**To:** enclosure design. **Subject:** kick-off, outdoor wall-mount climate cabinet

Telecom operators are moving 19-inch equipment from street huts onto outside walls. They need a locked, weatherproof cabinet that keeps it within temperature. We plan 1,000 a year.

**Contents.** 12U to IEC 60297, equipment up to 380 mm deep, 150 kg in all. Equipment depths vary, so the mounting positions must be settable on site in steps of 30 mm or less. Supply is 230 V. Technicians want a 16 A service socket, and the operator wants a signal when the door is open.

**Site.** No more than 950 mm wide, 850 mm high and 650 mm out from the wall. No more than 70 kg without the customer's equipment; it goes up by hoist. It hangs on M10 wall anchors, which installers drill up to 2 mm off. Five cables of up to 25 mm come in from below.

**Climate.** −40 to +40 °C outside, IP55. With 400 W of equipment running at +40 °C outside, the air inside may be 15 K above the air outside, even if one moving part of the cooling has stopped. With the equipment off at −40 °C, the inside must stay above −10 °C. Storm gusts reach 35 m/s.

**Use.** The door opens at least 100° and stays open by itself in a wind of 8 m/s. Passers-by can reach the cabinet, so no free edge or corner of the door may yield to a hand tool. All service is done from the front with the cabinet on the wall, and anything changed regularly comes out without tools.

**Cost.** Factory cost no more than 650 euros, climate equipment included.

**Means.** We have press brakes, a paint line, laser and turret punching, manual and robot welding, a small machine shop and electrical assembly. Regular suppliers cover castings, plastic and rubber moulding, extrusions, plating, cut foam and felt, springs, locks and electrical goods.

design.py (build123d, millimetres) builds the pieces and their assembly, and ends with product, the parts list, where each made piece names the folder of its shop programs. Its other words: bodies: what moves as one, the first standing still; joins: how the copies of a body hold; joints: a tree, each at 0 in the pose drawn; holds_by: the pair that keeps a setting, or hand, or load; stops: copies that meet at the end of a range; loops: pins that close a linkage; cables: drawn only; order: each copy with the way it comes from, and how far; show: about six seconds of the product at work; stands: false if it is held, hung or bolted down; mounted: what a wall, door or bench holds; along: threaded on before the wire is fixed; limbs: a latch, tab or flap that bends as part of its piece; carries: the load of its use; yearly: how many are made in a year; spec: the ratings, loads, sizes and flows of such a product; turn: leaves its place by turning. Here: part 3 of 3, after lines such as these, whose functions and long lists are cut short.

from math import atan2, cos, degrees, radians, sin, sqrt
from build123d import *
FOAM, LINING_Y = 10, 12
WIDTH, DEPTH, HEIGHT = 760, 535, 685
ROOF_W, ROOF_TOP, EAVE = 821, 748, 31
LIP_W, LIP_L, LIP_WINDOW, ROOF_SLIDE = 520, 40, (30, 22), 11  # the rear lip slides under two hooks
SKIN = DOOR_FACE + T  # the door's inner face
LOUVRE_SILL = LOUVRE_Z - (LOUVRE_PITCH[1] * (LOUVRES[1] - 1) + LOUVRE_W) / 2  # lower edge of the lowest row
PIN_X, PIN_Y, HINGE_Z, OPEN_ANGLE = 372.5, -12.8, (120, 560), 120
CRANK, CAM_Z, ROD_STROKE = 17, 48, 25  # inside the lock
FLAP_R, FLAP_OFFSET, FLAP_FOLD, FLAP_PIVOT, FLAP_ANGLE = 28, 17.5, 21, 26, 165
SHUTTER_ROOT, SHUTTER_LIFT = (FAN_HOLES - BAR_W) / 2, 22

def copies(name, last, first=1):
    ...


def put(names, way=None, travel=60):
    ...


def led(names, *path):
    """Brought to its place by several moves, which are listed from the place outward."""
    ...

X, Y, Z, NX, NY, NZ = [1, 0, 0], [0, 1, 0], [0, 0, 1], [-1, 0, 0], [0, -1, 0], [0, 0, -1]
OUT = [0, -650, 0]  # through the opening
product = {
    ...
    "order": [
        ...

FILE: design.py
        put(["Heater-1", "Fan thermostat-2", *copies("Cable clip", 4)], NX),
        *[led(name, [-120, 0, 0], OUT) for name in ["Socket breaker-1", "Climate breaker-1", "Fan thermostat-1", "Heating thermostat-1", "Socket-1", *copies("Terminal", 2), *copies("Terminal", 7, 5), *copies("Earth terminal", 3)]],
        put(copies("Toothed washer", 3, 2), NX), put(copies("Ring lug", 3, 2), NX), put(copies("Earth nut", 3, 2), NX),
        put("Mounting panel-3", X), put(copies("Panel washer", 12, 9), X), put(copies("Panel bolt", 12, 9), X), put(copies("DIN rail", 4, 3), X), put(copies("DIN rail screw", 8, 5), X),
        put(["Heater-2", "Cable clip-5", "Terminal-3"], X), put("Terminal-4", X),
        led("Contact bracket-1", [0, 10, 0], [70, 0, -40], OUT), put(copies("Bracket washer", 2), NY), put(copies("Bracket screw", 2), NY),
        put(copies("Door contact", 2), NY), put(copies("Contact screw", 4), NY),
        *[step for i, way, back in ((4, X, NX), (3, NX, X), (2, NX, X), (1, X, NX)) for step in (
            {"group": f"rail {i}", "steps": [put(f"Rail-{i}"), put(copies("Rail nut", 2 * i, 2 * i - 1), back)]},
            led(f"@rail {i}", [30 * back[0], 0, 0], OUT), put(copies("Rail washer", 2 * i, 2 * i - 1), way, 20), put(copies("Rail bolt", 2 * i, 2 * i - 1), way, 20))],
        put(["Fan-1", "Fan impeller-1"], NZ), put(["Fan-2", "Fan impeller-2"], NZ), put(copies("Fan guard", 2), NZ), put(copies("Fan screw", 8), NZ),
        *[put(copies(name, 2), Z) for name in ("Fan grille", "Fan flap", "Flap bar")], put(copies("Guard screw", 8), Z),
        {"group": "roof", "steps": [put("Roof-1"), led("Vent strip-1", [0, -22, 0], [0, 0, -100])]},
        led("@roof", [0, -ROOF_SLIDE, 0], [0, 0, 100]), put(copies("Lintel washer", 3), NY), put(copies("Lintel screw", 3), NY),
        put("Door seal-1", NY),
        {"group": "door", "steps": [
            {"group": "bracket", "steps": [put("Lock bracket-1"), put(copies("Lock nut", 4), NY)]},
            {"group": "gutter", "steps": [put("Gutter-1"), put(copies("Gutter stud", 3), NY)]},
            {"group": "filter cover", "steps": [put("Filter cover-1"), put("Filter grid-1", NY)]},
            {"group": "keyhole cover", "steps": [put("Keyhole cover-1"), put("Cover gasket-1", Y)]},
            *[{"group": f"rod {i}", "steps": [put(f"Rod-{i}"), put(f"Rod nut-{i}", NY)]} for i in (1, 2)],
            put("Door-1"), put(["@bracket", "@gutter", "Door angle-1", *copies("Rod guide", 4)], Y), led(copies("Door leaf", 2), [-20, 0, 0], [0, 60, 0]),
            put(["Earth stud-1", *copies("Filter stud", 3), *copies("Magnet bush", 2)], Y),
            put("Door lining-1", Y), {**led("Filter mat-1", [0, 8, 30], [0, 100, 0]), "turn": {"at": [0, SKIN + FOAM, LOUVRE_SILL], "axis": NX, "angle": 15}},
            put(copies("Filter spacer", 3), Y), put("@filter cover", Y), put(copies("Wing nut", 6), Y),
            put(["Magnet-1", "Toothed washer-1"], Y), put(["Ring lug-1", *copies("Magnet screw", 2)], Y), put("Earth nut-1", Y),
            put("@keyhole cover", NY), put("Wave washer-1", NY), put("Pivot screw-1", NY), put("Pivot washer-1", Y), put("Pivot nut-1", Y),
            put("Keyhole seal-1", Y), *[put(name, Y) for name in ("Stay shim-1", "Stay-1", "Stay washer-1")], led("Stay screw-1", [0, 0, 16], [0, 60, 0]), put("Stay nut-1", NZ, 20),
            put("@rod 1", Z, 260), put("@rod 2", NZ, 260),
            put(["Lock case-1", "Lock barrel-1", "Lock bolts-1", *copies("Lock driver", 2)], Y), put(copies("Lock screw", 4) + copies("Rod screw", 2), Y)]},
        put(copies("Hinge washer", 2), NY), put("@door", NY, 100),
        put("Hinge pin-1", Z, 90), put("Hinge pin-2", NZ, 90), put(copies("Circlip", 4), NX, 10),
        put("Stay screw-2", NZ, 20), put("Stay nut-2", Z, 12),  # with the door swung open
    ],
    "show": [
        {"move": {"door": OPEN_ANGLE}, "seconds": 1.5},
        {"move": {"key": 180, "left fan": 720, "right fan": 720, "left flap": SHUTTER_LIFT, "right flap": SHUTTER_LIFT}, "seconds": 1, "steady": True},
        {"move": {"key": 0, "left fan": 1440, "right fan": 1440}, "seconds": 1, "steady": True},
        {"move": {"door": 0, "left flap": 0, "right flap": 0}, "seconds": 1.3}, {"move": {"key": 180}, "seconds": 0.6}, {"move": {"cover": 270 - FLAP_ANGLE}, "seconds": 0.6},
    ],
    "carries": [{"on": copies("Rail", 4), "newtons": 1500}],
    "stands": False,
    "mounted": ["Shell-1"],  # four M10 anchors through the wall pads, in place of the plugs

    "spec": {"size": [ROOF_W, DEPTH + EAVE, ROOF_TOP], "grams": 60000, "rated_kg": 150, "volts": 230, "watts": 340, "ip": 55,
             "mates": [["Rail-1", "rack 19 posts"], ["Ceiling-1", "fan 120 seat"], ["Fan-1", "fan 120"]],
             "work": [{"drive": "key", "by": "finger", "out": "bolts", "travel": 2 * CRANK}],
             "hot": {"Heater-1": 85, "Heater-2": 85},
             "air": {"in": NY, "out": NZ, "watts": 500, "rise": 15}},  # out by the slots in the eave, and by the gaps at the roof's back and soffits
}
